Next job for you. Pipeline and power-grid operators have their own inspection crews, who want to cover a day's route with a camera turret. They have no runway, only a clearing beside a valve station. So I want a hybrid VTOL quadplane: a fixed-wing drone that goes up and down on four electric lift rotors and cruises on petrol. We'd build 40 a year.

It has to carry a 4.6 kg turret with full tanks, stay up for eight hours, and have four minutes of hover in the packs. Aim for 23 kg empty and 35 kg ready to fly. Keep the span under 4.2 m, and let it come apart so that nothing is longer than 2.1 m, for the crew's van. The turrets hang under the belly, stand up to 170 mm tall, fix with four M4 screws on a 60 mm square, and take 24 V and Ethernet through one M12 connector. They mustn't touch the ground or get exhaust on the lens. The aircraft should stand a 4 g gust with a factor of 1.5, a touchdown at 1 m/s with some sideways drift, summer sun and the odd shower. Keep the lift batteries and all they feed under 60 V DC, so the crews need no high-voltage training. Petrol has to stay away from batteries and electronics. One person must be able to stop the engine and all the rotors from a spot at least 400 mm clear of any blade.

Parts and labour should stay under €20,000 apiece, without the turret. The maker is a light fabrication shop, at home with wood, sheet and small metalwork. It has no laminating room, and at this volume nobody will pay for hard injection tools.

The designer's answer:

**Design decisions**

1. **Loads from a clearing, a gust and a rough landing.** At 35 kg each rotor carries 86 N. I ask for 150 N at full power, so four give 600 N, or 1.75 times the weight. Without laminates the airframe may come out heavy, so I size the wing for 40 kg: 40 × 9.81 × 4 × 1.5 = 2,354 N of lift. The nose leg stands 326 mm ahead of the rotor centre and the boom legs 270 mm behind it, so with the balance there the nose takes 270/596, or 45%, of the weight.

2. **Engine in the nose, tailplane on top of the fin.** A pusher would keep exhaust away from the lens. But its propeller would need the tail carried on the booms, which would then reach about 1,250 mm aft instead of 628. A nose engine also helps to balance the tail. The tailplane sits on the fin, about 300 mm above the rotor plane, because a low one would meet the rotors' wake as it blows aft in transition.

3. **Booms placed by the discs.** The rotors are 711 mm across and the propeller 610 mm. With the booms 1,330 mm apart, the propeller passes the front discs by about 40 mm; closer booms would use that up. Each boom is a 35 × 35 × 1.2 mm box of 6061-T6. With both motors at full thrust it carries 77 N m at its 25 mm wire port, its weakest section there, which gives about 80 MPa.

4. **A wing in three pieces.** Two halves would put the joint at the centre line, where bending is greatest: 1,177 N × 0.785 m, less about 210 N m of relief from wing and boom masses, is 710 N m. At 700 mm out, the joint sees 400 N × 0.52 m × 1.5 = 312 N m. So the centre section is 1,400 mm wide and the outer panels slide onto milled 7075 joiners. The centre spar, a 30 × 45 × 1.2 mm box, reaches 710,000/2,222 = 320 MPa. That is beyond 6061-T6, so it is drawn 7075-T6. The outer spars, 30 mm square, reach about 175 MPa where the joiner ends, and 6061-T6 will do.

5. **Skins that the shop can form.** Carbon laminates would be lighter, but they need a room that the maker lacks and hours that I haven't priced against the €20,000. The skins are vacuum-formed ABS, 0.6 mm on the wing, backed by 3 and 4 mm foam liners between laser-cut ribs, most of them plywood. They add mass, and the empty weight misses its target; that stays open until the buyer answers the question below.

6. **Hover on fourteen cells.** Two 7-cell packs in series reach 58.8 V when full; a fifteenth cell would pass 60 V. At 4,200 rpm the rotors lift 600 × (4,200/5,400)² = 363 N, or 37 kg, for about 3.1 N m each. The direct-drive motors give 3.5 N m continuously and 6 N m at peak. That hover draws about 120 A, so 12 Ah lasts six minutes. At the 40 kg now expected, each motor needs 3.1 × 40/37 = 3.4 N m. That is too close to the continuous rating to count as shown, so the motors' heat over four minutes has to be tested.

7. **Cruise on a 60 cc twin.** At a lift-to-drag ratio of 12 and 24 m/s, 40 kg needs 0.8 kW of thrust power, or about 1.2 kW at the shaft. That is 2 N m at 5,500 rpm, against 4 N m rated. The 3.7 kW engine also turns a 500 W starter-generator, which recharges the packs in flight. Four silicone mounts isolate it. Elbows on the silencers throw the gas out sideways, ahead of the turret.

8. **Petrol walled in under the wing.** Two 5-litre tanks stand 105 mm ahead of the rotor centre and 95 mm behind it. The rear one empties first, which moves the balance about 10 mm forward (3.7 kg × 95 mm / 36 kg). A bulkhead, a closed rear frame and a bonded floor part this bay from packs and avionics. The fuel line crosses the battery bay as one stainless pipe without a joint. A drip tray lies under the tanks and the bay's hose joints, and drains overboard.

9. **Room for the turret, and a nose that gives.** The payload plate's underside is 228 mm above the ground. The nose strut has 40 mm of stroke against a preloaded spring: 174 N × 0.04 m + ½ × 6,000 N/m × (0.04 m)² = 11.8 J. With the strut right in, a 170 mm turret still clears by about 35 mm and the propeller by 39 mm. A nylon cup on the nose foot lets it slide in a drift. The boom legs are plain 20 mm tubes, splayed 15 degrees, with rubber feet.

10. **Control surfaces without hinge pins.** Each is a foam wedge between ABS skins, hung on a fabric strip. Full aileron at 24 m/s needs roughly 353 Pa × 0.074 m² × 0.088 m × 0.25 = 0.6 N m. A servo that holds 1 N m continuously gives about 1.6 N m there, as the horn's ball hangs 33 mm below the hinge and the servo arm is 21 mm. Elevator and rudder are smaller and use the same servo.

11. **Leads inside, one key outside.** The 25 mm² pack leads run in a tunnel below the tank floor. Motor wires run inside wing and booms. A three-pole key under the tail cone cuts the ignition and drops the battery contactor, about 510 mm in plan from the nearest rotor tip.

**Making, at 40 a year**

- Fuselage shells, wing, tailplane and fin skins: vacuum-formed over plugs and routed. The fuselage sides lean 3 degrees for release.
- Ribs, frames and floors: laser-cut plywood, with 7075 ribs at the booms, located by the spars and longerons.
- Spars, booms, legs and beams: sawn stock, drilled where needed.
- Cowl, hatches, tips and motor pods: nylon powder printing, which needs no tools.
- Joiners, fin head and nose leg socket: milled from plate. Propeller washer, wing bushes and payload posts: turned.
- Tanks: rotomoulded HDPE, 80 a year from one simple mould.
- Bought: engine, motors, controllers, rotors, propeller, packs, servos and avionics.

**Assembly and service**

1. Thread ribs on the spars, then close the lined skins round them.
2. Build frames, floors and drip tray into the lower shell. Bond the fin to the upturned upper shell, then close the fuselage.
3. Lower the tanks through the wing opening; they come out the same way with the wing off.
4. Bolt on the tailplane, then fit nose leg, engine, cowl and propeller.
5. Clamp the booms under the centre wing, fix it with three M8 bolts, and slide on the outer panels.
6. Lift the wired avionics tray in through its belly hatch.
7. Check motor directions and the stop circuit on a bench supply, and fit the rotors with the packs out. Packs go in last, then their leads and fuse link, and the belly hatch closes over them.

**Check against the brief**

- Payload 4.6 kg: met for a straight pull, about 35 MPa in the plate's arms at 4 g × 1.5, against a yield of 276 for 6061-T6; side loads and the floor's glue joints to be tested. It flies at more than the wanted take-off mass.
- Eight hours: to be tested. Ten litres at an expected 1 litre an hour gives ten.
- Four minutes of hover: to be tested. I expect about five at 40 kg.
- 23 kg empty, 35 kg laden: missed. I estimate 26.4 kg plus 1.8 kg of cables, so about 40 kg laden. ABS and aluminium cost that mass, and thrust falls to 1.5 times the weight. A question to the buyer: will you take 28.2 kg empty and about 40 kg laden, or pay an outside laminator for the whole airframe, spars and frames included, whose saving and price I'd have to work out? Carbon skins and booms alone won't do: the ABS skins and shells weigh about 3.2 kg and the booms 1.1 kg, and 5.2 kg has to go.
- Span under 4.2 m: met, 3.79 m over the winglets.
- Nothing over 2.1 m: met; the fuselage with its tail is 1.91 m long, and so is the centre section with its booms and the rotors turned fore and aft.
- Turret interface and ground clearance: met on flat ground, 58 mm standing and about 35 mm with the nose strut right in. The plate has four M4 threads on a 60 mm square, and one M12 socket behind it carries 24 V and Ethernet.
- Clean lens: to be tested in flight.
- 4 g × 1.5: the wing spars hold by the sums above, with 320 MPa against about 500 at yield in the centre and 175 against 276 outboard; joiners, tail, glue joints and skins to be tested.
- Touchdown at 1 m/s with drift: to be tested. The nose spring absorbs 1.1 m/s at 40 kg while the rotors carry the weight, but the boom legs are unsprung, and I still have to work out their peak load, drift included.
- Sun and showers: to be tested. The deck hatch's cooling slots open above the avionics, and bare ones would let rain in, parked or flying. So two hoods, open aft, cover them and reach 38 mm past them, with mouths 16 mm high. A 1 mm drop falls at about 4 m/s, and gets in only if the wind from behind tops 4 × 38/16 = 9.5 m/s; crews park the aircraft nose to the wind. The mouths have about 415 mm² against the slots' 820, so the cooling must be tested with them.
- Under 60 V: met with full packs at rest, 58.8 V; the rise while the rotors brake electrically is to be tested.
- Petrol kept apart: missed in part. Walls part the tanks from packs and avionics, but the fuel pipe crosses the battery bay, the filler, vent and drain cross the lead tunnel, wires cross the tank bay, and the ignition box and throttle servo share the engine bay with the fuel hose. So the ignition is a potted one, and all servos are of one sealed type. The seals are to be tested. Before release the fuel lines outside the tank bay must get a second wall, drained overboard, and the wires inside that bay vapour-tight sleeves. The heat in wall, sleeves, ignition and servo has to be tested. I still have to work out a jacket that lets the packs in, as they pass the bare pipe by 1.5 mm, a drain that drips clear of the silencers, and sleeves that part and seal again when the wing comes off. The model still lacks the second wall and its drain, and the sleeves.
- Stop from a clear spot: met for distance, 510 mm; the stop itself is to be tested.
- €20,000: not costed. Formed ABS, sawn box, laser-cut plywood and tool-free printing serve it, but parts and labour must be priced before release.
- Balance: I expect the empty aircraft to balance about 17 mm behind the rotor centre, so the rear rotors work harder. This isn't solved: equipment has to move forward to make up 28.2 kg × 17 mm = 0.48 kg m.

design.py (build123d, millimetres) builds the pieces and their assembly, and ends with product, the parts list, where each made piece names the folder of its shop programs. Its other words: bodies: what moves as one, the first standing still; joins: how the copies of a body hold; joints: a tree, each at 0 in the pose drawn; stops: copies that meet at the end of a range; loops: pins that close a linkage; springs: their two ends; cables: drawn only; order: each copy with the way it comes from, and how far; show: about six seconds of the product at work; carries: the load of its use; yearly: how many are made in a year; spec: the ratings, loads, sizes and flows of such a product; drives: what moves each axis; tools: tool points with their payload; balances: it walks, flies, swims or balances. Part 1 of 6:

FILE: design.py
"""Hybrid VTOL quadplane: a high wing, a T-tail, four lift rotors on two booms and a petrol twin in the nose.

x runs along the span, y aft, z up. The feet stand on z = 0; the rotor centre and the balance point lie on x = y = 0.
Left is -x and right is +x, as seen from the front.
"""

import math
from bisect import bisect
from dataclasses import dataclass, replace
from functools import cache
from itertools import accumulate, pairwise, product as pairs

from build123d import *


HANDS = (-1, 1)  # left, right
UPPER, LOWER = 1, -1
ON_BASE = (Align.CENTER, Align.CENTER, Align.MIN)
UNDER_BASE = (Align.CENTER, Align.CENTER, Align.MAX)
THROUGH = 600  # reach of a cut that goes right through
SEAM, HULL_SEAM = 0.05, 0.08  # each half of a skin, and of the fuselage, stops this far short of the parting, for the glue line
BOND = 0.15  # glue line under a formed skin
FIT = 0.1  # glue line, a side, between cut pieces
SLIDE, LID_GAP = 0.2, 0.3  # play, a side, in or on raw tube, and round a printed hatch
SKIRT = 4  # the inside of a formed half runs this far past the parting
CUTTER_R = 2  # corners of trimmed openings
CLEAR = {2.2: 2.5, 2.9: 3.3, 3: 3.4, 4: 4.5, 5: 5.5, 6: 6.6, 8: 9}  # clearance holes
PILOT = {2.2: 1.7, 2.9: 2.3}  # pilot holes of tapping screws
INSERT_D, INSERT_L = 5, 6  # M4 heat-set insert
WASHER = {4: (4.3, 9, 0.8), 5: (5.3, 10, 1), 6: (6.4, 12, 1.6), 8: (8.4, 16, 1.6)}  # ISO 7089: bore, outside, thickness
WAVE_T = 0.5  # a DIN 137 wave washer, pressed flat


@dataclass(frozen=True)
class Panel:
    """A flying surface: x along the span, y aft from its straight trailing edge, z up from the chord plane. Pairs are (upper, lower)."""

    stations: tuple  # (x, chord, height above the chord plane, depth below it)
    crest: tuple  # share of the chord at which each side is fullest
    slope: tuple  # of the flat rear flanks
    flat: tuple  # how far ahead of the trailing edge they begin
    skin: float
    flap: float  # chord of the control surface
    flap_span: tuple = ()
    throw: float = 0  # its travel each way
    servo: tuple = ()  # x and y of its servo well

    @property
    def edge(self):
        """Half the thickness of the trailing edge."""
        return self.skin - SEAM

    @property
    def span(self):
        return self.stations[0][0], self.stations[-1][0]

    @property
    def bay(self):
        """y at which the fixed skins end ahead of the control surface."""
        return -self.flap - HINGE_GAP / 2

    def mirrored(self):
        return replace(self, stations=tuple((-x, *rest) for x, *rest in self.stations[::-1]),
                       flap_span=(-self.flap_span[1], -self.flap_span[0]), servo=(-self.servo[0], self.servo[1]))

    def size(self, x):
        """Chord, height and depth at x."""
        k = min(max(bisect([s[0] for s in self.stations], x), 1), len(self.stations) - 1)
        a, b = self.stations[k - 1], self.stations[k]
        return [u + (v - u) * (x - a[0]) / (b[0] - a[0]) for u, v in zip(a[1:], b[1:])]

    def rear(self, y, side, inset=0):
        """z of a flat rear flank."""
        slope = self.slope[side < 0]
        return side * (self.edge - slope * y - inset * math.hypot(1, slope))

    def poles(self, x, side, inset):
        """Control points of the nose curve and of the back curve of one side."""
        k = side < 0
        chord, *highs = self.size(x)
        nose, crest, high = inset - chord, -chord * (1 - self.crest[k]), side * (highs[k] - inset)
        corner = -side * (high - self.rear(0, side, inset)) / self.slope[k]
        return ([(nose, 0), (nose, high / 2), (nose + 0.38 * (crest - nose), high), (crest, high)],
                [(crest, high), (corner, high), (-self.flat[k], self.rear(-self.flat[k], side, inset))])

    def height(self, x, y, side, inset=0):
        """z of the surface."""
        for poles in self.poles(x, side, inset):
            if y < poles[-1][0]:
                return bezier(poles, solve(lambda t: bezier(poles, t)[0] - y, 0, 1))[1]
        return self.rear(y, side, inset)

    def flank(self, x, side, inset, end):
        nose, back = self.poles(x, side, inset)
        return [Edge.make_bezier(*nose), Edge.make_bezier(*back), Edge.make_line(back[-1], (end, self.rear(end, side, inset)))]

    def outline(self, x, inset=0, end=0):
        """The aerofoil at x, from the leading edge to y = end, drawn flat."""
        tail = Edge.make_line((end, self.rear(end, UPPER, inset)), (end, self.rear(end, LOWER, inset)))
        return Face(Wire([*self.flank(x, UPPER, inset, end), tail, *self.flank(x, LOWER, inset, end)]))

    def half(self, x, side, inset=0, skirt=0):
        """One side of the aerofoil, closed on the chord plane or by a drafted skirt beyond it."""
        nose, end = inset - self.size(x)[0], skirt
        corners = [(end, self.rear(end, side, inset)), (end + skirt / 4, -side * skirt), (nose - skirt / 20, -side * skirt), (nose, 0)]
        return Face(Wire([*self.flank(x, side, inset, end), *(Edge.make_line(a, b) for a, b in pairwise(corners) if a != b)]))

    def sections(self, shape, start, stop):
        """shape(x), stood across the span at start, at stop and at each kink between."""
        kinks = [s[0] for s in self.stations[1:-1] if start < s[0] < stop]
        return [Plane.YZ.offset(x) * shape(x) for x in (start, *kinks, stop)]


WING_Z, WING_TE = 508, 254
CENTRE_HALF, PANEL_SPAN, DIHEDRAL, JOINT_GAP = 700, 1124, 2, 0.4
ROOT, TIP = (380, 36, 20), (318, 30, 17)  # chord, height, depth
HINGE_GAP, FLAP_END_GAP = 2, 1.5
WING_FOIL = dict(crest=(0.32, 0.22), slope=(0.185, 0.08), flat=(102, 150), skin=0.6, flap=88)
CENTRE = Panel(((-CENTRE_HALF, *ROOT), (CENTRE_HALF, *ROOT)), **WING_FOIL)
RIGHT = Panel(((0, *ROOT), (PANEL_SPAN, *TIP)), flap_span=(136, 980), throw=20, servo=(558, -170), **WING_FOIL)
OUTER = {1: RIGHT, -1: RIGHT.mirrored()}
# Tip rows: out, up, roll, aft, chord
WINGLET = ((0, 0, 0, 0, 318), (14, 2, 12, 0, 313), (28, 7, 26, 1, 299), (41, 16, 41, 2, 272), (53, 29, 55, 4, 230),
           (62, 47, 67, 6, 174), (68, 67, 77, 8, 114), (70, 86, 85, 10, 60), (70, 100, 90, 12, 20))
TIP_WALL, SPIGOT = 1, 14
SPAR_Y, SPAR_W, SPAR_WALL, BOX_R = -WING_TE, 30, 1.2, 1.5
CENTRE_SPAR_H, CENTRE_SPAR_Z, OUTER_SPAR_Z = 45, 8.5, 3.5  # the centre spar is seamless drawn box
SPAR_HOLE_D, SPAR_HOLE_PITCH, SPAR_HOLES = 18, 40, 6  # through the outer spar's webs, in each bay beyond the joiner's
REAR_SPAR_W, FLAP_SPAR_W, HINGE_T, FLAP_SKIN = 6, 6, 0.3, 0.5
RIB_T, JOINT_RIB_T, RIB_RIM = 3, 4, 6
CENTRE_RIB_X = (70, 350)
NOSE_STRIP = (0.2, 2, 5)  # how far behind the leading edge the corners of the strip under its seam lie
# Foam that backs a skin: thickness, front edge and joint of its two curves as shares of the chord, y of its rear edge
UPPER_LINING, LOWER_LINING, TAIL_LINING, LINER_FLAT = (4, 0.85, 0.62, -103), (3, 0.85, 0.72, -101), (3, 0.86, 0.64, -74), 5
PACKER_T, PACKER_Y = 8, -246  # foam between an outer spar and the upper liner
SHIM, SHIM_T = (230, 8), (1, 3, 2)  # foam between a spar and the lower liner: under the centre spar, the outer spar and its end
SHIM_Y = (-244, -243, -243, -265, -243)  # in the centre section, and in each outer bay
WING_HOLES_Y = (-340, -298, -212, -168, -130)  # lightening holes; the middle one is the cable way
CABLE_Y, CABLE_PORT, BOOM_PORT = WING_HOLES_Y[2], (112, 40), 25
RIB_WAY_D, RIB_WAY_Z = 22, 9  # the cable way in the ribs at the wing joint
BOOM_RIB_HOLES = ((-358, 4, 14), (-321, 8, 20), (-292, 14, 28), (CABLE_Y - 2, RIB_WAY_Z, 38), (-153, 8, 26))  # y, z, diameter
JOINER_REACH, JOINER_FLANGE, JOINER_WEB, JOINER_SOLID, JOINER_RAMP, JOINER_R = 150, 2, 2, 20, 18, 5.5
JOINER_PLAY = 0.1  # a side, to the measured bore of that lot of spars
JOINER_SCREW_X, JOINER_THREAD, JOINER_LOCK_D, ACCESS_D = (-11, 14), 12, 8.6, 11
DOWEL_D, DOWEL_L, DOWEL_AT = 8, 20, (-340, 4)
PLUG_SIZE, PLUG_AT = (20, 10, 12), (-180, 8)
BOLT_X, FRONT_BOLT_Y, REAR_BOLT_Y = 42, -88, 207  # M8 wing bolts
BUSH_HEAD, BUSH_SHANK, BUSH_BORE, BUSH_FLOOR, BUSH_COLLAR = 22, 18, 14, 8, 7
BLOCK_WALL, BLOCK_BOSS, BLOCK_W, BLOCK_WINDOW = 3, 30, 19, ((-298, 8), 26)
WEB_X, WEB_Y, WEB_HOLES_Y = 13, (-276, -31), (CABLE_Y, -168, -130, -100)  # two webs carry the rear wing bolt to the main spar
TENON, TENON_AT = (20, 6), (-70, 3.5)  # on the rear bolt block, in those webs
PITOT_AT, PITOT_D, PITOT_IN = (480, -186), 10, 10

# ---- Tail
TAIL_Z, TAIL_TE, TAIL_HALF = 839, 1254, 566
TAIL_FOIL = dict(slope=(0.11, 0.11), flat=(78, 78), skin=0.5, flap=65)
TAIL_ROOT, TAIL_TIP = (350, 17.5, 17.5), (245, 12.5, 12.5)
TAIL = Panel(((-TAIL_HALF, *TAIL_TIP), (0, *TAIL_ROOT), (TAIL_HALF, *TAIL_TIP)), crest=(0.3, 0.3), flap_span=(-546, 546),
             throw=15, servo=(76, -212), **TAIL_FOIL)
TAIL_DROOP = ((0, 0, 0, 0, 245), (13, -2, -14, -1, 237), (28, -9, -29, -3, 218), (48, -23, -38, -8, 183), (70, -42, -41, -16, 139),
              (90, -60, -42, -27, 94), (102, -71, -42, -42, 50))
FIN_ROOT_Z, FIN_TE, FIN_HEIGHT, FIN_FOOT, FIN_HALF = 445, 1175, 371, 40, 14
FIN = Panel(((-FIN_HEIGHT, 250, FIN_HALF, FIN_HALF), (-FIN_FOOT, 385, FIN_HALF, FIN_HALF), (0, 385, FIN_HALF, FIN_HALF)),
            crest=(0.35, 0.35), flap_span=(-FIN_HEIGHT, -22), throw=30, servo=(-180, -197), **TAIL_FOIL)
TAIL_SPAR, TAIL_SPAR_WALL, TAIL_SPAR_Y = 16, 1, -165
FIN_SPAR, FIN_SPAR_WALL, FIN_SPAR_Y, FIN_SPAR_FOOT, FIN_POST_FOOT = 18, 1.2, -150, 44, 30
TAIL_RIB_X = (190, 370, 547)
TAIL_HOLES_Y, FIN_HOLES_Y = (-280, -246, -205, -135, -105), (-319, -289, -259, -229, -199, -120, -95)
TAIL_SCREW_X, TAIL_SCREW_Y, TAIL_LEAD_Y, TAIL_LEAD_D = 22, (985, 1072), 1005, 12
CAP_PLUG, HEAD_T, TONGUE_L, TONGUE_BORE = 12, 5, 40, 10  # the fin head: a plate with a tongue that is bonded into the fin spar
HEAD_EDGE = ((28, 977), (28, 993), (FIN_HALF, 1001), (FIN_HALF, 1017), (28, 1060), (28, 1080))  # x and y along one side of the plate
ARM_THICK, ARM_LUG, ARM_THREAD = 8, 12, 12  # the two arms on the tailplane's spar that stand on it

# ---- Servos and linkages: standard servo, 40 x 20 with holes at 48 x 10
SERVO_L, SERVO_W, SERVO_HOLES = 40, 20, (48, 10)
SERVO_X = (-23, 4, 6.5, 15)  # along its shaft: bottom, under and over the lugs, top
SERVO_SHAFT, SERVO_ARM, ARM_X, ARM_T = (10, 10.5), 21, 21, 3  # y and z of the shaft; radius, outer face and thickness of the arm
WELL, WELL_WALL, WELL_FLANGE, WELL_PROUD, WELL_DEEP, WELL_SCREWS = (62, 72), 1.2, 4, 1.0, 7, (50, 60)
HATCH_T, HATCH_RIB = 1.2, (43, 5.5, 8)
BALL_OUT, BALL_D, STUD_L, SOCKET_D, SOCKET_L, ROD_END = 6.5, 5, 6, 8.4, 16, 8  # M3 ball joint
HORN_T, HORN_L, HORN_EYE, HORN_R = 1.5, 26, (-1, -10), 4.5  # the eye, from the front edge of the lower skin


def beside_well(panel):
    """x of the two ribs between which a servo well is bonded."""
    return panel.servo[0] - WELL[0] / 2 - FIT - RIB_T, panel.servo[0] + WELL[0] / 2 + FIT


OUTER_RIB_X = (262, *beside_well(RIGHT), 846, 1103)
OUTER_BAYS = [(start, stop) for start, stop in zip((JOINT_RIB_T, *(x + RIB_T for x in OUTER_RIB_X)), OUTER_RIB_X) if stop != beside_well(RIGHT)[1]]
WELL_RIB_X = beside_well(TAIL)
FIN_RIB_X = (-RIB_T, -46, *beside_well(FIN)[::-1])

# ---- Fuselage. Rows: y, half width, bottom, top, height of the widest line, fullness above and below, height of the hump
AXIS_Z, PARTING_Z, SHELL, LEAN = 400, 430, 1.2, 3
FUSELAGE = tuple((*row, PARTING_Z, up, down, 0) for *row, up, down in (
    (-312, 100, 263, 473, 3.5, 5), (-275, 101, 256, 477, 3.5, 5), (-235, 103, 250, 481, 3.5, 5), (-130, 104, 241, 488, 3.5, 5),
    (-40, 104, 240, 490, 3.5, 5), (120, 104, 240, 498, 3.5, 5), (240, 104, 246, 503, 3.5, 5), (330, 103, 260, 502, 3.4, 4.6),
    (450, 98, 288, 497, 3.2, 4), (680, 74, 338, 487, 2.8, 3), (920, 52, 376, 476, 2.5, 2.5), (1090, 34, 399, 463, 2.3, 2.3),
    (1140, 27, 406, 457, 2.2, 2.2)))
TAIL_CONE = (FUSELAGE[-1], *((*row, PARTING_Z, 2.1, 2.1, 0) for row in ((1165, 22, 410, 452), (1182, 16, 415, 446), (1192, 9, 422, 439), (1195, 4, 426, 434))))
HULL_STATIONS = (*range(-320, -200, 20), *range(-200, -40, 40), *range(-40, 1060, 55), *range(1060, 1151, 30))  # y of the lofted sections
FIREWALL_Y, FRAME_T, LIGHT_FRAME_T, FRAME_RIM = FUSELAGE[0][0], 6, 4, 14
FACING_T = 0.3  # stainless sheet on the firewall
FACE_Y = FIREWALL_Y - FACING_T
LONGERON, LONGERON_LUG = (5, 12), (2.5, 6)  # width and height, behind the seam of the shells
BEAM_W, BEAM_H = 20, 14
FRONT_BEAM_L, FRONT_BEAM_Z, FRONT_BEAM_SCREWS = 140, 480, (-62, -22, 22, 62)
REAR_BEAM_L, REAR_BEAM_Z, REAR_BEAM_SCREWS = 60, 492, (-20, 20)
BATTERY_FRAME_Y, MID_FRAME_Y, AFT_FRAME_Y = -210, 504, 780  # rear faces
FRONT_FRAME_Y, REAR_FRAME_Y = FRONT_BOLT_Y - BEAM_W / 2, REAR_BOLT_Y + BEAM_W / 2 + FRAME_T
SPAR_FRAME_Y, POST_FRAME_Y = FIN_TE + FIN_SPAR_Y + FIN_SPAR / 2 + FIT + LIGHT_FRAME_T, FIN_TE + FIN.bay + FIT + LIGHT_FRAME_T
WING_OPENING, BELLY_OPENING, OPENING_R = (170, -100, 219), (160, -306, -160), 10  # width, from, to
SEAT_FOOT, SEAT_GAP = 468, 0.5  # the rails along the wing opening: z of their lower edge, and their play under the wing
DECK_OPENING, DECK_HATCH, DECK_HATCH_T = (70, 312, 406), (94, 294, 424), 1.5
DECK_SCREW_X, DECK_SCREW_Y, VENT_X, VENT = 40, (305, 341, 377, 413), (23, 28, 33), (2.5, 325, 380)
HOOD_X, HOOD_Y, HOOD_RISE, HOOD_WALL = (18.5, 21.5, 34.5, 35.7), (320, 350, 418), 6, 1.2  # x of its walls' faces; y of front, crest and mouth; height over the hump
HUMP, GNSS = (40, 348, 420, 11), (32, 32, 8)  # width, from, to, height
CLEAT, CLEAT_L = 12, 20
BELLY_BOSS, BELLY_CLEAT_Y = 8, -172
BAY_OPENING, RAIL_X, RAIL_T, RAIL_BOSS = (142, 221, 502), (59, 80), 5.5, (7, 10)  # the avionics hatch and its rails
BAY_SCREW_X, BAY_SCREW_Y, BAY_PAD, BAY_VENT_X, BAY_VENT = 65, (240, 320, 400, 480), 0.5, (5, 15, 25, 35), (3, 255, 305)
PANEL_THREAD, PANEL_HOLE = 12, 12.5  # M12 x 1, of the key switch, the fuel fittings and the payload socket
KEY_AT, KEY_WALL, KEY_WAY = (1156, 406), 7, (-17, 434, 10)  # the key switch under the tail cone
PAYLOAD_SOCKET_AT, PAYLOAD_SOCKET_L = (28, 95), 23  # in the belly, behind the payload plate
PANEL_SEAL, SEAL_SQUEEZE = (PANEL_THREAD, 16, 1.5), 0.2

# ---- Tanks, batteries and avionics
FLOOR_Z, TRAY_T, PAD_T = 270, 3, 5  # the underside of the floor, which parts the petrol from the tunnel for the packs' leads
BEARER, BEARER_X, KEEL_X, KEEL_H = 6, 32, 60, 17
DRIP_WALL, DRIP_H, DRIP_FLARE, DRIP_R = 0.8, 16, 3, (8, 2.5)  # the tray under the tanks; radii of its corners and of its floor
TANK, TANK_R, TANK_WALL = (160, 200, 170), 15, 2  # two of 5 litres, which lift out through the wing opening
TANK_Y = [BATTERY_FRAME_Y + PAD_T + k * TANK[1] / 2 for k in (1, 3)]
TANK_Z = FLOOR_Z + TRAY_T + BEARER + DRIP_WALL
TANK_PLAY = 3  # in the front frame, for warp and swelling
TANK_PAD, TANK_PAD_X, CHOCK, CHOCK_Z = (24, 120), 50, (30, 60), 370
STOPPER_AT, STOPPER_D, STOPPER_SPREAD, STOPPER_H, BARB_PITCH = (24, 69), 26, 29, 15, 9
BARB, HOSE_D, HOSE_CLAMP = (4, 4.8, 8), 6, (7.2, 4)  # shank, lip and length of a barb; a clamp's diameter and width
FUEL_Z = TANK_Z + TANK[2] + 8  # of the stoppers' barbs, and of the hoses over the tanks
FITTING_X, FITTING_Y, STEM_D, STEM_Z = {"vent": 46, "filler": -25, "drain": -46}, 202, 10, 218  # their stems end 25 under the belly
FUEL_PIPE, FUEL_PIPE_X, FUEL_PIPE_Y, FUEL_PIPE_R = (4, 0.5), -31, (-89, -296, -322), 10  # diameter and wall; y of its inlet, its drop and its outlet
FUEL_OUTLET_Z, FEED_VALVE, PIPE_UNION = 298, (10, 22, 8), (8, 12, 8)  # on the pipe's ends: diameter, length, depth of the pipe in it
STRAP_W, STRAP_T, TANK_STRAP_Y = 25, 1.5, (-68, 95)
POST_D, POST_L, POST_PITCH, POST_THREAD, PAYLOAD_PITCH, PAYLOAD_T = 12, 38, (90, 100), 10, 60, 4
BATTERY, BATTERY_X, BATTERY_Z = (74, 72, 172), 39.5, 280
BATTERY_STRAP_W, BATTERY_STRAP_Y = 20, (-269, -231)
LEDGE, LEDGE_X, TAB_L, TAB_Z = (24, 10), 56, 24, (325, 425)  # the ledges under the packs, and the tabs of the web between them
GUARD_T, GUARD_TAB, GUARD_RIB, GUARD_RIB_X, GUARD_RIB_Z = 1.2, (30, 1.5), 36, (14, 50), (320, 425)  # the ribs pass between the firewall's nuts
LEAD_BLOCK, POLES, LUG_T, LUG_L = (42, 18, 10), {"minus": (-12, 6), "plus": (12, 8)}, 2, 28  # under each pack: x and thread of its poles
FUSE_BODY, BRAID_FOLD = (16, 16, 10), 5
GROMMET_LIP, GROMMET_WALL, ENTRY_LIP = 1.5, 2.5, 1
# Silicone wire of 25, 6 and 4 mm2, over its insulation
MAIN_D, FEED_D, PHASE_WIRE = 11, 5.3, 4.5
# Where leads pass the frames: x, z and diameter. The packs' and the payload's lie in the tunnel, the engine's along the left wall
TUNNEL_Z, SIDE_LANE, UPPER_LANE = 257.5, -86, 470
MAIN_LANE, CELL_LANE = (12, TUNNEL_Z, MAIN_D), (2.5, TUNNEL_Z, 4)
PACK_LANES = tuple((hand * x, z, d) for x, z, d in (MAIN_LANE, CELL_LANE) for hand in HANDS)
PAYLOAD_LANES = ((25.5, TUNNEL_Z, 4), (30.5, TUNNEL_Z, 3))
ENGINE_LANES = ((SIDE_LANE, 380, 3), (SIDE_LANE, 386, 3), *((SIDE_LANE, 392 + 6 * k, PHASE_WIRE) for k in range(3)))  # throttle, ignition, generator
SIGNAL_LANE_X, AILERON_LANE_X, PITOT_LANE_X = {-1: 4.5, 1: 9.5}, 46, 51  # to the front and to the rear controllers, and on to the wing
CONTACTOR, CONTACTOR_Z, CONTACTOR_PITCH, CONTACTOR_SEAT, CONTACTOR_BLOCK = (56, 66, 18), 313, 40, 10, (38, 29, 15)
TEE_NUT, FUSE_HOLDER, FUSE_HOLDER_AT = (5.5, 15, 1), (16, 24, 14), (68, 292)  # an M4 tee nut's barrel, flange and flange thickness
COMPASS, COMPASS_Z = (22, 22, 8), 374  # on the aft frame, half a metre from the lift currents
AVIONICS_Z, AVIONICS_W, AVIONICS_CLEAT_X = 407, 110, 43
TRAY_MOUTH, TRAY_NOTCH = (60, 20), (10, 290, 346)  # the tray passes the contactor; its own leads rise in its edges
BOARD, BOARD_T, BOARD_R, BOARD_PITCH, STANDOFF = (100, 70), 2, 3, (90, 60), 8
POWER_BOARD_Y, AVIONICS_BOARD_Y, AUTOPILOT_Y, RADIO_Y = 280, 357, 427, 470
POWER_UNIT_H, CHARGER_H, AUTOPILOT, RADIO, SMALL_PACK = 28, 20, (95, 45, 14), (57, 30, 13), (105, 35, 42)
SMALL_PAD, SMALL_PAD_X = (24, 44), 32
POWER_SOCKETS = (92, 14, 4)  # the strip of sockets under power unit and charger
POWER_PLUGS = {"plus": (10, 3), "minus": (-10, 3), "left front": (-25.5, -14), "left rear": (-31, 3), "right front": (25.5, -14),
               "right rear": (31, 3), "autopilot": (0, 26)}
SIGNAL_PLUGS = {"left front": (-4.5, 18), "left rear": (-13.5, 18), "right front": (4.5, 18), "right rear": (13.5, 18)}
XT90_PITCH, STUD_ROWS, STUD_PITCH, STUD_HOLE = 11, 5, 2.54, 1.5  # a battery stud is pressed in by 5 x 5 pins
AVIONICS_PLUGS = {"left aileron": (-38, 13), "throttle": (-23, 13), "rudder": (-8, 13), "elevator": (7, 13), "right aileron": (22, 13),
                  "switch": (-38, -19), "ignition": (-32, -28), "supply": (40, 2), "autopilot": (0, 27)}

# ---- Nose. The engine's own frame: x right, y up, z forward from the propeller flange
FLANGE_Y = -545
COWL = ((-528, 88, 366, 461, 405, 3.2, 3, 0), (-524, 96, 357, 467, 405, 3.2, 3, 0), (-512, 104, 346, 473, 405, 3.2, 3, 0),
        (-490, 109, 335, 477, 405, 3.2, 3.2, 2), (-455, 112, 316, 480, 405, 3.2, 3.7, 6), (-400, 110, 289, 480, 412, 3.3, 4.3, 12),
        (-350, 107, 269, 478, 424, 3.5, 5, 18), (-312, 105, 259, 477, PARTING_Z, 3.5, 5, 21), (-275, 106, 252, 480, PARTING_Z, 3.5, 5, 21),
        (-232, 108, 246, 484, PARTING_Z, 3.5, 5, 21))
COWL_WALL, COWL_FLANGE, COWL_SPLIT, HUMP_TOP, HUMP_FOOT = 1.4, 6, 389, 30, 92
COWL_REAR, COWL_TONGUE, COWL_CHIN = -274, (38, -235, 88), (-307, 305)  # the tongue: half width at its tip, y there, half width at its root
INLET_X, INLET_Z, NOSE_RING_D, CRANK_HOLE_D = (41, 74), (376, 458), 78, 60
SPINNER_GAP = 4  # room for the engine to nod on its isolators
OUTLET = (-412, 328, 15)  # cooling air and the tailpipes leave under the cowl: front edge, upper edge and corner
COWL_CLEAT_X, COWL_SCREW_Z, COWL_PAD, COWL_LUG, COWL_RIB = 92, (443, 360), 4, (88, -508), (130, 6)
BLISTER_X, BLISTER_R = 113, 8
PLUG_CAP_X = 103  # the elbow caps end 5 inside the cowl, and shake freely
CYLINDER_Z, CYLINDER_REACH, FIN_SIZE, FIN_PITCH = {-1: -81, 1: -99}, 92, 62, 6  # 60 cc twin
ENGINE_BOLTS, ISOLATOR_PITCH, ISOLATOR, ENGINE_PLATE_T = (80, 70), (124, 104), 20, 4
ENGINE_BACK = FLANGE_Y - (FACE_Y - ISOLATOR - ENGINE_PLATE_T)
CRANK_D, FLANGE_D, PROP_PILOT, PROP_BOLT_CIRCLE, MAIN_BEARING_Z, MAIN_BEARING = 17, 44, 10, 29, (-30, -146), (17, 35, 10)
GENERATOR_D, GENERATOR_Z = 82, (-194, -154)
PORT_X, PORT_Y, PORT_SCREWS, PORT_FLANGE, BAFFLE_SCREW_X, BAFFLE, BAFFLE_T = 62, -33, 30, 4, (48, 76), (52, 62, 40), 1
THROTTLE_AT, THROTTLE_FACE, THROTTLE_RANGE = (-54, -117), 25, 37.5
CARB_INLET, CARB_INLET_LEAN = (-23, -44, -124), 20  # its barb points down and aft, away from the generator
THROTTLE_SERVO_AT, BRACKET_T, BRACKET_H, BRACKET_SCREW_X = (-378, 321.5), 2, 30, (-8, -20)
NUT_BAR, NUT_BAR_L = 6, 18
IGNITION, IGNITION_PITCH = (66, 40, 16), 78
CAN_R, CAN_Y, CAN_Z, LAGGING_T, STUB = 18, (24, 94), -24, 3, (14, 80, 22)  # silencer, from its port; its outlet: diameter, y, length
TAILPIPE, TAILPIPE_WALL = (16, 80, 20), 1  # radius and angle of its bend, and the straight after it
SHIELD, SHIELD_TOP = (48, 48), 10  # heat shield, and how far it reaches above its screw
PROP_D, PROP_HUB, PROP_PARK, BACKPLATE_T, PROP_WASHER = 610, (48, 22), 88, 4, (40, 5)
SPINNER_D, SPINNER_L, SPINNER_WALL, SPINNER_POST = 83, 112, 1.6, 78
# Blade rows: share of the radius, chord, thickness, pitch angle, rise
PROP_BLADE = ((0.04, 36, 15, 18, 0), (0.14, 42, 12, 26, 0), (0.3, 48, 9, 25, 0), (0.5, 50, 7, 18, 0), (0.7, 45, 5, 13, 0),
              (0.88, 33, 3, 10, 0), (1, 19, 1.6, 9, 0))

# ---- Booms and lift drives
BOOM_X, MOTOR_Y, BOOM, BOOM_WALL, BOOM_TOP, BOOM_HALF = 665, 600, 35, 1.2, 485, 628
BOOM_Z = BOOM_TOP - BOOM / 2
SADDLE_Y, SADDLE_W, SADDLE_T, SADDLE_PITCH, CAP_T = (-42, 128), 55, 16, 44, 6
CLAMP_PAD_T, CLAMP_SQUEEZE, BOOM_PIN, BOOM_PIN_PROUD = 2, 0.3, (4, 10), 2.5
HARDPOINT_H, HARDPOINT_R, HARDPOINT_L = 10, 1, 2 * (CENTRE_HALF - BOOM_X)
HARDPOINT_Z = dict(zip(SADDLE_Y, (-15, -5)))  # of their undersides, from the wing's chord plane
POD_NECK, POD_W, POD_Y, POD_WALL, POD_R = 40, 60, (-155, -30, 34), 1.5, 4  # y from the motor: neck, end of the flare, end
SEAT_D, SEAT_T, MOTOR_SCREWS, PHASE_Y, PHASE_D = 50, 3, (20, 34.6), -26, 14  # four M4 on a 40 circle
ESC, ESC_Y, ESC_DROP, ESC_SCREWS, ESC_LEADS, ESC_SEAT = (70, 35, 17), -98, 4, (0, 30), (-22, 15), 10
POD_LEAD_D, BOOM_LEAD_D = 18, 20  # the nylon pod keeps the leads off the boom's wider, metal edge
MOTOR_D, MOTOR_H, BASE_D, BASE_H, STATOR_D, STATOR_Z, STATOR_TEETH, MOTOR_VENTS = 102, 42, 62, 9, 88, (13, 33), 24, 18
MOTOR_BEARING, MOTOR_BEARING_Z = (12, 24, 6), (3, 28)  # 6901
ROTOR_D, ROTOR_HUB, ROTOR_PLATE, ROTOR_BOLT_CIRCLE, ROTOR_PARK = 711, (34, 21), (32, 4), 22, 30
ROTOR_BLADE = ((0.02, 26, 12, 10, 0), (0.14, 44, 8, 21, 0), (0.3, 66, 7, 18, 1), (0.5, 63, 5, 12, 3), (0.7, 50, 4, 9, 7),
               (0.88, 34, 2.5, 7, 11), (1, 15, 1.4, 6, 15))
LEG_D, LEG_WALL, LEG_Y, LEG_SPLAY, LEG_L, SOCKET_WALL = 20, 1.5, 270, 15, 437, 4
FOOT_R, FOOT_SOFT, FOOT_GRIP, GLIDE_T = 13.5, 8, 20, 1.5  # the rubber's ball end lies FOOT_SOFT below the tube
NOSE_STROKE, NOSE_LEG_L, SLIDER_D, SLIDER_L, GUIDE_L, GUIDE_FLANGE, STRUT_PIN, STRUT_PIN_IN = 40, 217, 14, 152, 80, 2, 3, 65
SPRING_WIRE, SPRING_D, SPRING_COILS, SPRING_PRELOAD = 2.5, 16, 27, 29
NOSE_SOCKET_Z, NOSE_SOCKET_SCREWS, NOSE_SOCKET_T, NOSE_SOCKET_SPINE = 313, (42, 74), 5, 14
NOSE_SOCKET_BLOCK, NOSE_SOCKET_BORE, NOSE_SOCKET_EAR, NOSE_SOCKET_R = (26, 27, 55), (20.25, 50), 12, 5.5


# ======================================================================== Shared geometry

def bezier(poles, t):
    while len(poles) > 1:
        poles = [tuple(u + (v - u) * t for u, v in zip(a, b)) for a, b in pairwise(poles)]
    return poles[0]


def solve(error, low, high):
    """Where the rising function error passes zero."""
    for _ in range(40):
        middle = (low + high) / 2
        low, high = (middle, high) if error(middle) < 0 else (low, middle)
    return low


def facing(origin, direction):
    """A place whose z points along direction."""
    return Plane(origin=origin, z_dir=direction).location


def corners(pitch):
    return [(i * pitch[0] / 2, j * pitch[1] / 2) for i, j in pairs(HANDS, HANDS)]


def circle_of(diameter, count=4, start=45):
    angles = [math.radians(start + 360 * k / count) for k in range(count)]
    return [(diameter / 2 * math.cos(a), diameter / 2 * math.sin(a)) for a in angles]


def window(width, start, stop, radius):
    """A rounded opening on the centre line, from y = start to stop."""
    with BuildSketch() as opening:
        with Locations((0, (start + stop) / 2)):
            RectangleRounded(width, stop - start, radius)
    return opening.sketch


def row_at(rows, y):
    """The row at y, on curves that pass through the given rows and never overshoot them."""
    rates = [[(v - u) / (b[0] - a[0]) for u, v in zip(a, b)] for a, b in pairwise(rows)]
    slopes = [rates[0], *([2 * p * q / (p + q) if p * q > 0 else 0 for p, q in zip(a, b)] for a, b in pairwise(rates)), rates[-1]]
    k = min(max(bisect([row[0] for row in rows], y), 1), len(rows) - 1) - 1
    h = rows[k + 1][0] - rows[k][0]
    t = (y - rows[k][0]) / h
    return [(1 + 2 * t) * (1 - t) ** 2 * a + t * (1 - t) ** 2 * h * p + t * t * (3 - 2 * t) * b + t * t * (t - 1) * h * q
            for a, b, p, q in zip(rows[k], rows[k + 1], slopes[k], slopes[k + 1])]


def arch_point(row, side, inset, turn):
    """x and z on one half of a hull section; turn runs from 0 on the right to pi on the left. The sides lean in, for draft."""
    _, half, bottom, top, mid, full_above, full_below, hump = row
    high, power = (top - mid - inset, 2 / full_above) if side > 0 else (mid - bottom - inset, 2 / full_below)
    rise = round(math.sin(turn), 12) ** power
    x = (half - inset - math.tan(math.radians(LEAN)) * high * rise) * math.copysign(abs(math.cos(turn)) ** power, math.cos(turn))
    ramp = min(max((HUMP_FOOT - abs(x)) / (HUMP_FOOT - HUMP_TOP), 0), 1)
    return x, mid + side * high * rise + (side > 0) * hump * ramp * ramp * (3 - 2 * ramp)


def arch(row, side, inset, steps=20):
    fine = [Vector(arch_point(row, side, inset, math.pi * (1 - math.cos(math.pi * k / 400)) / 2)) for k in range(401)]
    run = [0, *accumulate((b - a).length for a, b in pairwise(fine))]
    spots = [(bisect(run, s := run[-1] * k / steps) - 1, s) for k in range(1, steps)]
    points = [fine[0], *(fine[i] + (fine[i + 1] - fine[i]) * ((s - run[i]) / (run[i + 1] - run[i])) for i, s in spots), fine[-1]]
    ways = [Vector(-math.tan(math.radians(LEAN)), way * side).normalized() * (run[-1] / steps) for way in (1, -1)]
    return Edge.make_spline(points, ways, parameters=list(range(steps + 1)), scale=False)


def hoop(row, inset=0):
    """A whole hull section, drawn flat."""
    return Face(Wire([arch(row, UPPER, inset), arch(row, LOWER, inset)]))


def half_hoop(row, side, inset=0, skirt=0):
    """Half a hull section, closed on the parting or by a drafted skirt beyond it."""
    half, mid = row[1] - inset, row[4]
    foot = half + skirt * math.tan(math.radians(LEAN))
    points = [(-half, mid), (-foot, mid - side * skirt), (foot, mid - side * skirt), (half, mid)]
    return Face(Wire([arch(row, side, inset), *(Edge.make_line(a, b) for a, b in pairwise(points) if a != b)]))


def across(y):
    """The plane across the fuselage at y: x right, y up, z forward."""
    return Plane.XZ.offset(-y)


def hull_sections(side, inset=0, skirt=0, span=None):
    """Along the whole hull and a little past its ends, or over span only."""
    stations = [span[0] + (span[1] - span[0]) * k / 6 for k in range(7)] if span else HULL_STATIONS
    return [across(y) * half_hoop(row_at(FUSELAGE, y), side, inset, skirt) for y in stations]


def hull_height(x, y, side, inset=0):
    """z of the deck or the belly."""
    row = row_at(FUSELAGE, y)
    return arch_point(row, side, inset, solve(lambda turn: x - arch_point(row, side, inset, turn)[0], 0, math.pi))[1]


def hull_width(y, z, inset=0):
    """x of the side wall."""
    row, side = row_at(FUSELAGE, y), UPPER if z > PARTING_Z else LOWER
    return arch_point(row, side, inset, solve(lambda turn: side * (arch_point(row, side, inset, turn)[1] - z), 0, math.pi / 2))[0]


def on_belly(x, y):
    """A place on the belly, with z along its outward normal."""
    slopes = [hull_height(x + i, y + j, LOWER) - hull_height(x - i, y - j, LOWER) for i, j in ((0.5, 0), (0, 0.5))]
    return facing((x, y, hull_height(x, y, LOWER)), (*slopes, -1))


def make_plate(outline, thickness):
    """A piece cut from sheet."""
    with BuildPart() as plate:
        with BuildSketch():
            add(outline)
        extrude(amount=thickness)
    return plate.part


def make_strip(section, length):
    """A length of one section along x; section lists its corners as (y, z)."""
    with BuildPart() as strip:
        with BuildSketch(Plane.YZ):
            with BuildLine():
                Polyline(*section, close=True)
            make_face()
        extrude(amount=length)
    return strip.part


def box_section(width, height, wall):
    with BuildSketch() as section:
        RectangleRounded(width, height, BOX_R)
        RectangleRounded(width - 2 * wall, height - 2 * wall, BOX_R - wall, mode=Mode.SUBTRACT)
    return section.sketch


def make_angle(foot, upright, thickness, length):
    """Sheet with one right-angled bend along x, from x = 0 to length, whose inner radius is the thickness. The foot lies on z = 0
    toward +y and the upright on y = 0 toward +z; both outlines begin two thicknesses from the corner."""
    with BuildPart() as angle:
        extrude(foot, thickness, dir=(0, 0, 1))
        extrude(Plane.XZ * upright, thickness, dir=(0, 1, 0))
        with BuildSketch(Plane.YZ):
            with Locations((2 * thickness, 2 * thickness)):
                Circle(2 * thickness)
                Circle(thickness, mode=Mode.SUBTRACT)
            Rectangle(2 * thickness, 2 * thickness, align=Align.MIN, mode=Mode.INTERSECT)
        extrude(amount=length)
    return angle.part


# ======================================================================== Flying surfaces: skins, tips, ribs and spars

def make_skin(panel, side, trim=None, end=0):
    """A formed half shell, from the leading edge to y = end, less the openings in trim."""
    start, stop = panel.span
    with BuildPart() as skin:
        loft(panel.sections(lambda x: panel.half(x, side), start, stop), ruled=True)
        loft(panel.sections(lambda x: panel.half(x, side, panel.skin, SKIRT), start - 1, stop + 1), ruled=True, mode=Mode.SUBTRACT)
        split(bisect_by=Plane((0, 0, side * SEAM), z_dir=(0, 0, side)))
        if end:
            split(bisect_by=across(end))
        if trim:
            extrude(trim, THROUGH, both=True, mode=Mode.SUBTRACT)
    return skin.part


def well_place(panel):
    """Where a servo well lies on the lower skin: x along the hinge, y aft, z into the panel."""
    x, y = panel.servo
    reach = (WELL[0] + 2 * WELL_FLANGE, WELL[1] + 2 * WELL_FLANGE)
    slope = (panel.height(x, y + reach[1] / 2, LOWER) - panel.height(x, y - reach[1] / 2, LOWER)) / reach[1]
    z = min(panel.height(x + i * reach[0] / 2, y + j * reach[1] / 8, LOWER) - slope * j * reach[1] / 8 for i in HANDS for j in range(-4, 5))
    return Pos(x, y, z) * Rot(math.degrees(math.atan(slope)), 0, 0)


def flap_trim(panel, side):
    """The bay of the control surface and, below, the window of its servo."""
    start, stop = panel.flap_span
    with BuildSketch() as trim:
        if panel is not FIN:
            with Locations(((start + stop) / 2, panel.bay)):
                RectangleRounded(stop - start, 2 * CUTTER_R + 4 - panel.bay, CUTTER_R, align=(Align.CENTER, Align.MIN))
        if side == LOWER:
            with Locations(panel.servo):
                RectangleRounded(WELL[0] + 2 * BOND, WELL[1] + 2 * BOND, WELL_FLANGE + BOND)
    return trim.sketch


def wing_bolts():
    """x and y of the three wing bolts in the wing's frame."""
    return [(-BOLT_X, FRONT_BOLT_Y - WING_TE), (BOLT_X, FRONT_BOLT_Y - WING_TE), (0, REAR_BOLT_Y - WING_TE)]


def centre_trim(side):
    with BuildSketch() as trim:
        with Locations(*wing_bolts()):
            Circle((BUSH_HEAD if side == UPPER else BUSH_SHANK) / 2 + BOND)
        if side == LOWER:
            with Locations((0, CABLE_Y)):
                RectangleRounded(*CABLE_PORT, OPENING_R)
            with Locations(PITOT_AT):
                Circle(PITOT_D / 2 + BOND)
            for hand in HANDS:
                with Locations((hand * BOOM_X, CABLE_Y)):
                    Circle(BOOM_PORT / 2)
                with Locations((hand * (CENTRE_HALF + JOINER_SCREW_X[0]), SPAR_Y)):
                    Circle(ACCESS_D / 2)
                with Locations(*[(hand * BOOM_X, y - WING_TE) for y in SADDLE_Y]):
                    RectangleRounded(SADDLE_W + CUTTER_R, SADDLE_T + CUTTER_R, CUTTER_R)
    return trim.sketch


def outer_trim(hand, side):
    with BuildSketch() as trim:
        add(flap_trim(OUTER[hand], side))
        if side == LOWER:
            with Locations((hand * JOINER_SCREW_X[1], SPAR_Y)):
                Circle(ACCESS_D / 2)
    return trim.sketch


def tail_screws():
    """x and y of the four tailplane screws in the tailplane's frame."""
    return [(hand * TAIL_SCREW_X, y - TAIL_TE) for y in TAIL_SCREW_Y for hand in HANDS]


def tail_trim(side):
    with BuildSketch() as trim:
        add(flap_trim(TAIL, side))
        if side == LOWER:
            with Locations(*tail_screws()):
                RectangleRounded(ARM_THICK + CUTTER_R, ARM_LUG + CUTTER_R, CUTTER_R)
            with Locations((0, TAIL_LEAD_Y - TAIL_TE)):
                Circle(TAIL_LEAD_D / 2)
    return trim.sketch


def make_centre_skin(side):
    return make_skin(CENTRE, side, centre_trim(side))


def make_outer_skin(hand, side):
    return make_skin(OUTER[hand], side, outer_trim(hand, side))


def make_tail_skin(side):
    return make_skin(TAIL, side, tail_trim(side))


def make_fin_skin(side):
    return make_skin(FIN, side, flap_trim(FIN, side) if side == LOWER else None, end=FIN.bay - 2 * BOND)


def tip_rows(rows, hollow):
    """Rows at half steps; the hollow stops where the tip gets too thin for one."""
    counted = [(k, *row) for k, row in enumerate(rows)]
    fine = [row_at(counted, k / 2)[1:] for k in range(2 * len(rows) - 1)]
    return [row for row in fine if row[4] > 85] if hollow else fine


def tip_sections(panel, rows, inset=0):
    """The panel's last aerofoil, shrunk, rolled and set out along the tip."""
    _, chord, *highs = panel.stations[-1]
    sections = []
    for out, up, roll, aft, small in tip_rows(rows, bool(inset)):
        sizes = [high * small / chord for high in highs]
        flat = tuple(f * (size - panel.edge) / (high - panel.edge) for f, size, high in zip(panel.flat, sizes, highs))
        length = small - 4 * inset  # the swept nose needs a deeper wall
        foil = replace(panel, stations=((0, length, *sizes), (1, length, *sizes)), flat=flat)
        sections.append(Pos(out, aft, up) * Rot(0, -roll, 0) * (Plane.YZ * foil.outline(0, inset, -14 * inset)))
    return sections


def make_tip(panel, rows, hand):
    """A hollow tip with a spigot that is bonded into the skins."""
    x, end = panel.span[1], panel.bay - REAR_SPAR_W - 1
    with BuildPart() as tip:
        loft(tip_sections(panel, rows))
        loft(tip_sections(panel, rows, TIP_WALL), mode=Mode.SUBTRACT)
        extrude(Plane.YZ * panel.outline(x, panel.skin + BOND, -12), TIP_WALL, dir=(1, 0, 0))
        extrude(Plane.YZ * panel.outline(x, panel.skin + BOND, end), SPIGOT, dir=(-1, 0, 0))
        bore = panel.outline(x, panel.skin + BOND + 1.5 * TIP_WALL, end - 2 * TIP_WALL)
        extrude(Plane.YZ.offset(1.5 * TIP_WALL) * bore, 2 * SPIGOT, dir=(-1, 0, 0), mode=Mode.SUBTRACT)
        if hand < 0:
            mirror(about=Plane.YZ, mode=Mode.REPLACE)
    return tip.part


def make_winglet(hand):
    return make_tip(RIGHT, WINGLET, hand)


def make_tail_tip(hand):
    return make_tip(TAIL, TAIL_DROOP, hand)


def rib_outline(panel, x, spar, holes, span=None):
    """A rib from the nose strip to the rear spar, or over span. spar: y, z, width and height of the main spar; holes: y of the lightening holes."""
    inset = panel.skin + BOND
    start, stop = span or (inset - panel.size(x)[0] + NOSE_STRIP[-1] + FIT, panel.bay - REAR_SPAR_W - FIT)
    with BuildSketch() as rib:
        add(panel.outline(x, inset, stop))
        with Locations((start, 0)):
            Rectangle(stop - start, THROUGH, align=(Align.MIN, Align.CENTER), mode=Mode.INTERSECT)
        with Locations(spar[:2]):
            RectangleRounded(spar[2] + 2 * BOND, spar[3] + 2 * BOND, BOX_R, mode=Mode.SUBTRACT)
        for y in holes:
            room = min(y + panel.size(x)[0] - 3 * RIB_RIM, abs(y - spar[0]) - spar[2] / 2 - RIB_RIM)
            if room > RIB_RIM:
                top, bottom = (panel.height(x, y, side, inset) for side in (UPPER, LOWER))
                with Locations((y, (top + bottom) / 2)):
                    Circle(math.floor(min(top - bottom - 2 * RIB_RIM, 2 * room)) / 2, mode=Mode.SUBTRACT)
    return rib.sketch


CENTRE_SPAR = (SPAR_Y, CENTRE_SPAR_Z, SPAR_W, CENTRE_SPAR_H)
OUTER_SPAR = (SPAR_Y, OUTER_SPAR_Z, SPAR_W, SPAR_W)
TAILPLANE_SPAR = (TAIL_SPAR_Y, 0, TAIL_SPAR, TAIL_SPAR)


@cache
def make_centre_rib():
    return make_plate(rib_outline(CENTRE, 0, CENTRE_SPAR, WING_HOLES_Y), RIB_T)


def joint_holes(play):
    """For the dowel and the aileron plug, which cross the wing joint."""
    with BuildSketch() as holes:
        with Locations(DOWEL_AT):
            Circle(DOWEL_D / 2 + play)
        with Locations(PLUG_AT):
            Rectangle(PLUG_SIZE[0] + 2 * FIT, PLUG_SIZE[1] + 2 * play)
    return holes.sketch


@cache
def make_root_rib():
    with BuildPart() as rib:
        with BuildSketch():
            add(rib_outline(RIGHT, JOINT_RIB_T, OUTER_SPAR, []))
            add(joint_holes(FIT), mode=Mode.SUBTRACT)
            with Locations((CABLE_Y, RIB_WAY_Z)):
                Circle(RIB_WAY_D / 2, mode=Mode.SUBTRACT)
        extrude(amount=JOINT_RIB_T)
    return rib.part

@cache
def make_boom_rib():
    """A pair of these alloy ribs holds a boom's two hardpoints in closed windows, and takes its moments round the spar."""
    with BuildPart() as rib:
        with BuildSketch():
            add(rib_outline(CENTRE, 0, CENTRE_SPAR, []))
            add(joint_holes(BOND), mode=Mode.SUBTRACT)
            with Locations(*[(y - WING_TE, z + HARDPOINT_H / 2) for y, z in HARDPOINT_Z.items()]):
                RectangleRounded(SADDLE_T + 2 * FIT, HARDPOINT_H + 2 * FIT, HARDPOINT_R, mode=Mode.SUBTRACT)
            for y, z, diameter in BOOM_RIB_HOLES:
                with Locations((y, z)):
                    Circle(diameter / 2, mode=Mode.SUBTRACT)
        extrude(amount=RIB_T)
    return rib.part


@cache
def make_bolt_web():
    """Closes round the main spar, and reaches back to the rear wing bolt."""
    with BuildPart() as web:
        with BuildSketch():
            add(rib_outline(CENTRE, 0, CENTRE_SPAR, WEB_HOLES_Y, WEB_Y))
            with Locations(TENON_AT):
                SlotOverall(TENON[0] + 2 * FIT, TENON[1] + 2 * FIT, mode=Mode.SUBTRACT)
        extrude(amount=RIB_T)
    return web.part


@cache
def make_outer_rib(k):
    return make_plate(rib_outline(RIGHT, OUTER_RIB_X[k] + RIB_T, OUTER_SPAR, WING_HOLES_Y), RIB_T)


@cache
def make_tail_rib(x):
    return make_plate(rib_outline(TAIL, x + RIB_T, TAILPLANE_SPAR, TAIL_HOLES_Y), RIB_T)


def make_fin_rib(k):
    """The root rib closes the slot in the deck against twist, and has only the holes for two leads."""
    return make_plate(rib_outline(FIN, FIN_RIB_X[k], (FIN_SPAR_Y, 0, FIN_SPAR, FIN_SPAR), FIN_HOLES_Y if k else FIN_HOLES_Y[2:4]), RIB_T)


# Each spar: width, height, wall, length, and x of the holes in its underside and of those through its webs
SPAR_HOLES_X = tuple(sum(bay) / 2 + SPAR_HOLE_PITCH * (k - (SPAR_HOLES - 1) / 2) for bay in OUTER_BAYS[1:] for k in range(SPAR_HOLES))
CENTRE_SPAR_BOX = (SPAR_W, CENTRE_SPAR_H, SPAR_WALL, 2 * CENTRE_HALF, (-JOINER_SCREW_X[0], 2 * CENTRE_HALF + JOINER_SCREW_X[0]))
OUTER_SPAR_BOX = (SPAR_W, SPAR_W, SPAR_WALL, OUTER_RIB_X[-1] + RIB_T, JOINER_SCREW_X[1:], SPAR_HOLES_X)
TAIL_SPAR_BOX = (TAIL_SPAR, TAIL_SPAR, TAIL_SPAR_WALL, 2 * (TAIL_RIB_X[-1] + RIB_T), ())
FIN_SPAR_BOX = (FIN_SPAR, FIN_SPAR, FIN_SPAR_WALL, FIN_HEIGHT + FIN_SPAR_FOOT, ())


@cache
def make_spar(width, height, wall, length, holes, windows=()):
    with BuildPart() as spar:
        extrude(Plane.YZ * box_section(width, height, wall), length)
        for x in holes:
            with Locations((x, 0, 0)):
                Cylinder(JOINER_LOCK_D / 2, height, align=UNDER_BASE, mode=Mode.SUBTRACT)
        for x in windows:
            with Locations(facing((x, 0, 0), (0, 1, 0))):
                Hole(SPAR_HOLE_D / 2)
    return spar.part


REAR_SPAR_L = {CENTRE: round(CENTRE_HALF - WEB_X - RIB_T - 2 * FIT, 1), RIGHT: PANEL_SPAN - 1, TAIL: 2 * TAIL_HALF - 2, FIN: FIN_HEIGHT + FIN_POST_FOOT}


def rear_spar_section(panel):
    """It closes the bay; the hinge strip lies on it under the upper skin."""
    inset, front = panel.skin + BOND, panel.bay - REAR_SPAR_W
    top = inset + (HINGE_T if panel.flap_span else 0)
    return [(y, panel.rear(y, side, depth)) for y, side, depth in
            ((front, LOWER, inset), (panel.bay, LOWER, inset), (panel.bay, UPPER, top), (front, UPPER, top))]


@cache
def make_rear_spar(panel):
    return make_strip(rear_spar_section(panel), REAR_SPAR_L[panel])


NOSE_SPAN = {CENTRE: CENTRE.span, RIGHT: (1, OUTER_RIB_X[-1] + RIB_T), TAIL: (2, TAIL_RIB_X[-1] + RIB_T),
             FIN: (FIN.span[0] + CAP_PLUG + 3, -FIN_FOOT - 1)}


def nose_line(panel):
    """The ends of a leading edge, inside the skins."""
    return [Vector(x, panel.skin + BOND - panel.size(x)[0]) for x in NOSE_SPAN[panel]]


def nose_strip(panel):
    """Section and length of the strip on which both skins lap at the leading edge. It fits the thinner end."""
    first, last = nose_line(panel)
    length = (last - first).length
    return [(round(depth * (last.X - first.X) / length, 2),
             side * round(min(side * panel.height(end.X, end.Y + depth, side, panel.skin + BOND) for end in (first, last)), 1))
            for side in (UPPER, LOWER) for depth in NOSE_STRIP[::-side]], math.floor(length)


def nose_place(panel, hand=1):
    first, last = (Vector(hand * end.X, end.Y) for end in nose_line(panel)[::hand])
    return Plane(first, x_dir=last - first, z_dir=(0, 0, 1)).location


@cache
def make_nose_strip(panel):
    return make_strip(*nose_strip(panel))


class Liner:
    """The foam that backs one skin in a bay between two ribs, against air loads and the sun's heat. It lies along the line of the crest."""

    def __init__(self, panel, side, lining, start, stop, hole=None):
        self.panel, self.side, self.span, self.x, self.hole = panel, side, (start, stop), (start + stop) / 2, hole
        self.thickness, self.front, self.joint, self.rear = lining
        self.chord = panel.size(self.x)[0]
        first, last = (Vector(x, *panel.poles(x, side, 0)[1][0]) for x in self.span)
        self.crest, self.run = (first + last) / 2, (last - first).normalized()
        self.length = math.floor(stop - start - 1 - 2 * abs(self.run.Y) * (self.rear - self.crest.Y))
        self.plan = None

    def point(self, y):
        """On the skin's inside, from the crest."""
        return Vector(y - self.crest.Y, self.panel.height(self.x, y, self.side, self.panel.skin + BOND) - self.crest.Z)

    def curves(self):
        """Its outer face, from the rear edge forward: an arc, a short flat and a tighter arc."""
        joint = -self.joint * self.chord
        rear = Edge.make_three_point_arc(*map(self.point, (self.rear, (self.rear + joint) / 2, joint)))
        flat = Edge.make_line(rear @ 1, rear @ 1 + (rear % 1) * LINER_FLAT)
        return rear, flat, Edge.make_tangent_arc(flat @ 1, flat % 1, self.point(-self.front * self.chord))

    def place(self, hand=1):
        along = Vector(self.run.X, hand * self.run.Y, hand * self.run.Z)
        return Plane((hand * self.x, self.crest.Y, self.crest.Z), x_dir=along, z_dir=along.cross(Vector(0, 1))).location

    def local(self, x, y):
        """A point of the panel's plan, in the liner's."""
        return tuple((self.place().inverse() * Pos(x, y, self.crest.Z)).position)[:2]


class SweptLiner(Liner):
    """In the tapered tailplane its edges are cut askew, to follow the ribs and the rear spar. Turned over, it fits the other half."""

    def __init__(self, start, stop):
        super().__init__(TAIL, UPPER, TAIL_LINING, start, stop)
        start, stop = start + 1, stop - 1
        self.plan = [self.local(x, y) for x, y in ((start, self.rear), (start, -TAIL_ROOT[0]), (stop, -TAIL_ROOT[0]), (stop, self.rear))]
        self.length = 2 * math.ceil(max(abs(x) for x, _ in self.plan) + 1)
        self.rear = math.ceil(self.crest.Y + max(y for _, y in self.plan) + 1)


CENTRE_BAY = (CENTRE_RIB_X[0] + RIB_T, CENTRE_RIB_X[1])
BAY_PITCH = CENTRE_RIB_X[1] - CENTRE_RIB_X[0]
CENTRE_LINER = Liner(CENTRE, UPPER, UPPER_LINING, *CENTRE_BAY)
CENTRE_LOWER_LINER = Liner(CENTRE, LOWER, LOWER_LINING, *CENTRE_BAY, hole=(PITOT_AT[0] - BAY_PITCH, PITOT_AT[1]))  # any of the four takes the pitot
OUTER_LINERS = [Liner(RIGHT, UPPER, UPPER_LINING, *bay) for bay in OUTER_BAYS]
LOWER_LINERS = [Liner(RIGHT, LOWER, LOWER_LINING, max(start, JOINER_SCREW_X[1] + ACCESS_D / 2), stop) for start, stop in OUTER_BAYS]
# The inner bay runs from the tail arm on the left, and from the servo well on the right
TAIL_BAYS = [(x, TAIL_RIB_X[0]) for x in (TAIL_SCREW_X + ARM_THICK / 2 + 1, WELL_RIB_X[1] + RIB_T)] + [(a + RIB_T, b) for a, b in pairwise(TAIL_RIB_X)]
TAIL_LINERS = [SweptLiner(*sorted(hand * x for x in bay)) for bay in TAIL_BAYS for hand in HANDS]


@cache
def make_liner(liner):
    outer = liner.curves()
    inner = [[curve @ t + (curve % t).rotate(Axis.Z, 90 * liner.side) * liner.thickness for t in (0, 0.5, 1)] for curve in outer]
    with BuildPart() as foam:
        with BuildSketch(Plane.YZ):
            with BuildLine():
                add(outer)
                ThreePointArc(*inner[0])
                ThreePointArc(*inner[2])
                for ends in ((outer[0] @ 0, inner[0][0]), inner[1][::2], (outer[2] @ 1, inner[2][2])):
                    Line(*ends)
            make_face()
        extrude(amount=liner.length / 2, both=True)
        if liner.plan:
            with BuildSketch():
                Polygon(*liner.plan, align=None)
            extrude(amount=THROUGH, both=True, mode=Mode.INTERSECT)
        if liner.hole:
            with Locations(liner.local(*liner.hole)):
                Hole(PITOT_D / 2 + 1)
    return foam.part


@cache
def make_shim(thickness):
    """Lies under a spar, and ties the lower liner and the skin to it."""
    with BuildPart() as shim:
        Box(*SHIM, thickness, align=ON_BASE)
    return shim.part


@cache
def make_packer(liner):
    """Stands on the outer spar, and ties the liner and the skin to it."""
    ends = (liner.x - liner.length / 2, liner.x + liner.length / 2)
    heights = [round(RIGHT.height(x, PACKER_Y, UPPER, RIGHT.skin + BOND + liner.thickness) - OUTER_SPAR_Z - SPAR_W / 2, 1) for x in ends]
    with BuildPart() as packer:
        with BuildSketch():
            Polygon((0, 0), (liner.length, 0), (liner.length, heights[1]), (0, heights[0]), align=None)
        extrude(amount=PACKER_T)
    return packer.part


# ======================================================================== Wing and tail fittings

JOINER_W = SPAR_W - 2 * (SPAR_WALL + JOINER_PLAY)
JOINER_H = CENTRE_SPAR_H - 2 * (SPAR_WALL + JOINER_PLAY)
# The outer spar's axis, seen from the end of the centre spar's
JOINER_KINK = Pos(JOINT_GAP, ROOT[1] - CENTRE_SPAR_Z) * Rot(0, 0, DIHEDRAL) * Pos(0, OUTER_SPAR_Z - ROOT[1])
JOINER_HOLES = [Pos(JOINER_SCREW_X[0], -JOINER_H / 2) * Rot(90, 0, 0), JOINER_KINK * Pos(JOINER_SCREW_X[1], -JOINER_W / 2) * Rot(90, 0, 0)]


def joiner_outline():
    outer = [(JOINER_KINK * Pos(x, side * JOINER_W / 2)).position for x, side in ((-2.5, -1), (JOINER_REACH, -1), (JOINER_REACH, 1), (-3, 1))]
    with BuildSketch() as outline:
        Polygon((-JOINER_REACH, -JOINER_H / 2), (-5, -JOINER_H / 2), *outer, (-JOINER_RAMP, JOINER_H / 2), (-JOINER_REACH, JOINER_H / 2), align=None)
        fillet(outline.vertices(), JOINER_R)
    return outline.sketch


def joiner_pockets():
    length = JOINER_REACH - JOINER_SOLID - 2 * JOINER_FLANGE
    with BuildSketch() as pockets:
        for place, height in ((Rot(0, 0, 180), JOINER_H), (JOINER_KINK, JOINER_W)):
            with Locations(place * Pos(JOINER_SOLID + length / 2, 0)):
                RectangleRounded(length, height - 2 * JOINER_FLANGE, JOINER_R)
    return pockets.sketch


@cache
def make_joiner():
    """An I-beam with the dihedral in it; each end slides into a box spar, and bears on its walls. An M5 screw is tightened on the joiner
    itself, and its head stands as a pin in the spar's hole: it keeps the panel on, and takes none of the bending."""
    with BuildPart() as joiner:
        extrude(joiner_outline(), JOINER_W / 2, both=True)
        for side in HANDS:
            extrude(Pos(0, 0, side * JOINER_WEB / 2) * joiner_pockets(), JOINER_W, dir=(0, 0, side), mode=Mode.SUBTRACT)
        with Locations(*JOINER_HOLES):
            Hole(5 / 2, JOINER_THREAD)
    return joiner.part


def wing_bush(y, beam_z):
    """Height and slope of a bush that stands on its beam and ends flush with the upper skin."""
    front, middle, rear = (CENTRE.height(0, y - WING_TE + k, UPPER) for k in (-1, 0, 1))
    return round(WING_Z + middle - beam_z, 1), round(math.degrees(math.atan((rear - front) / 2)))
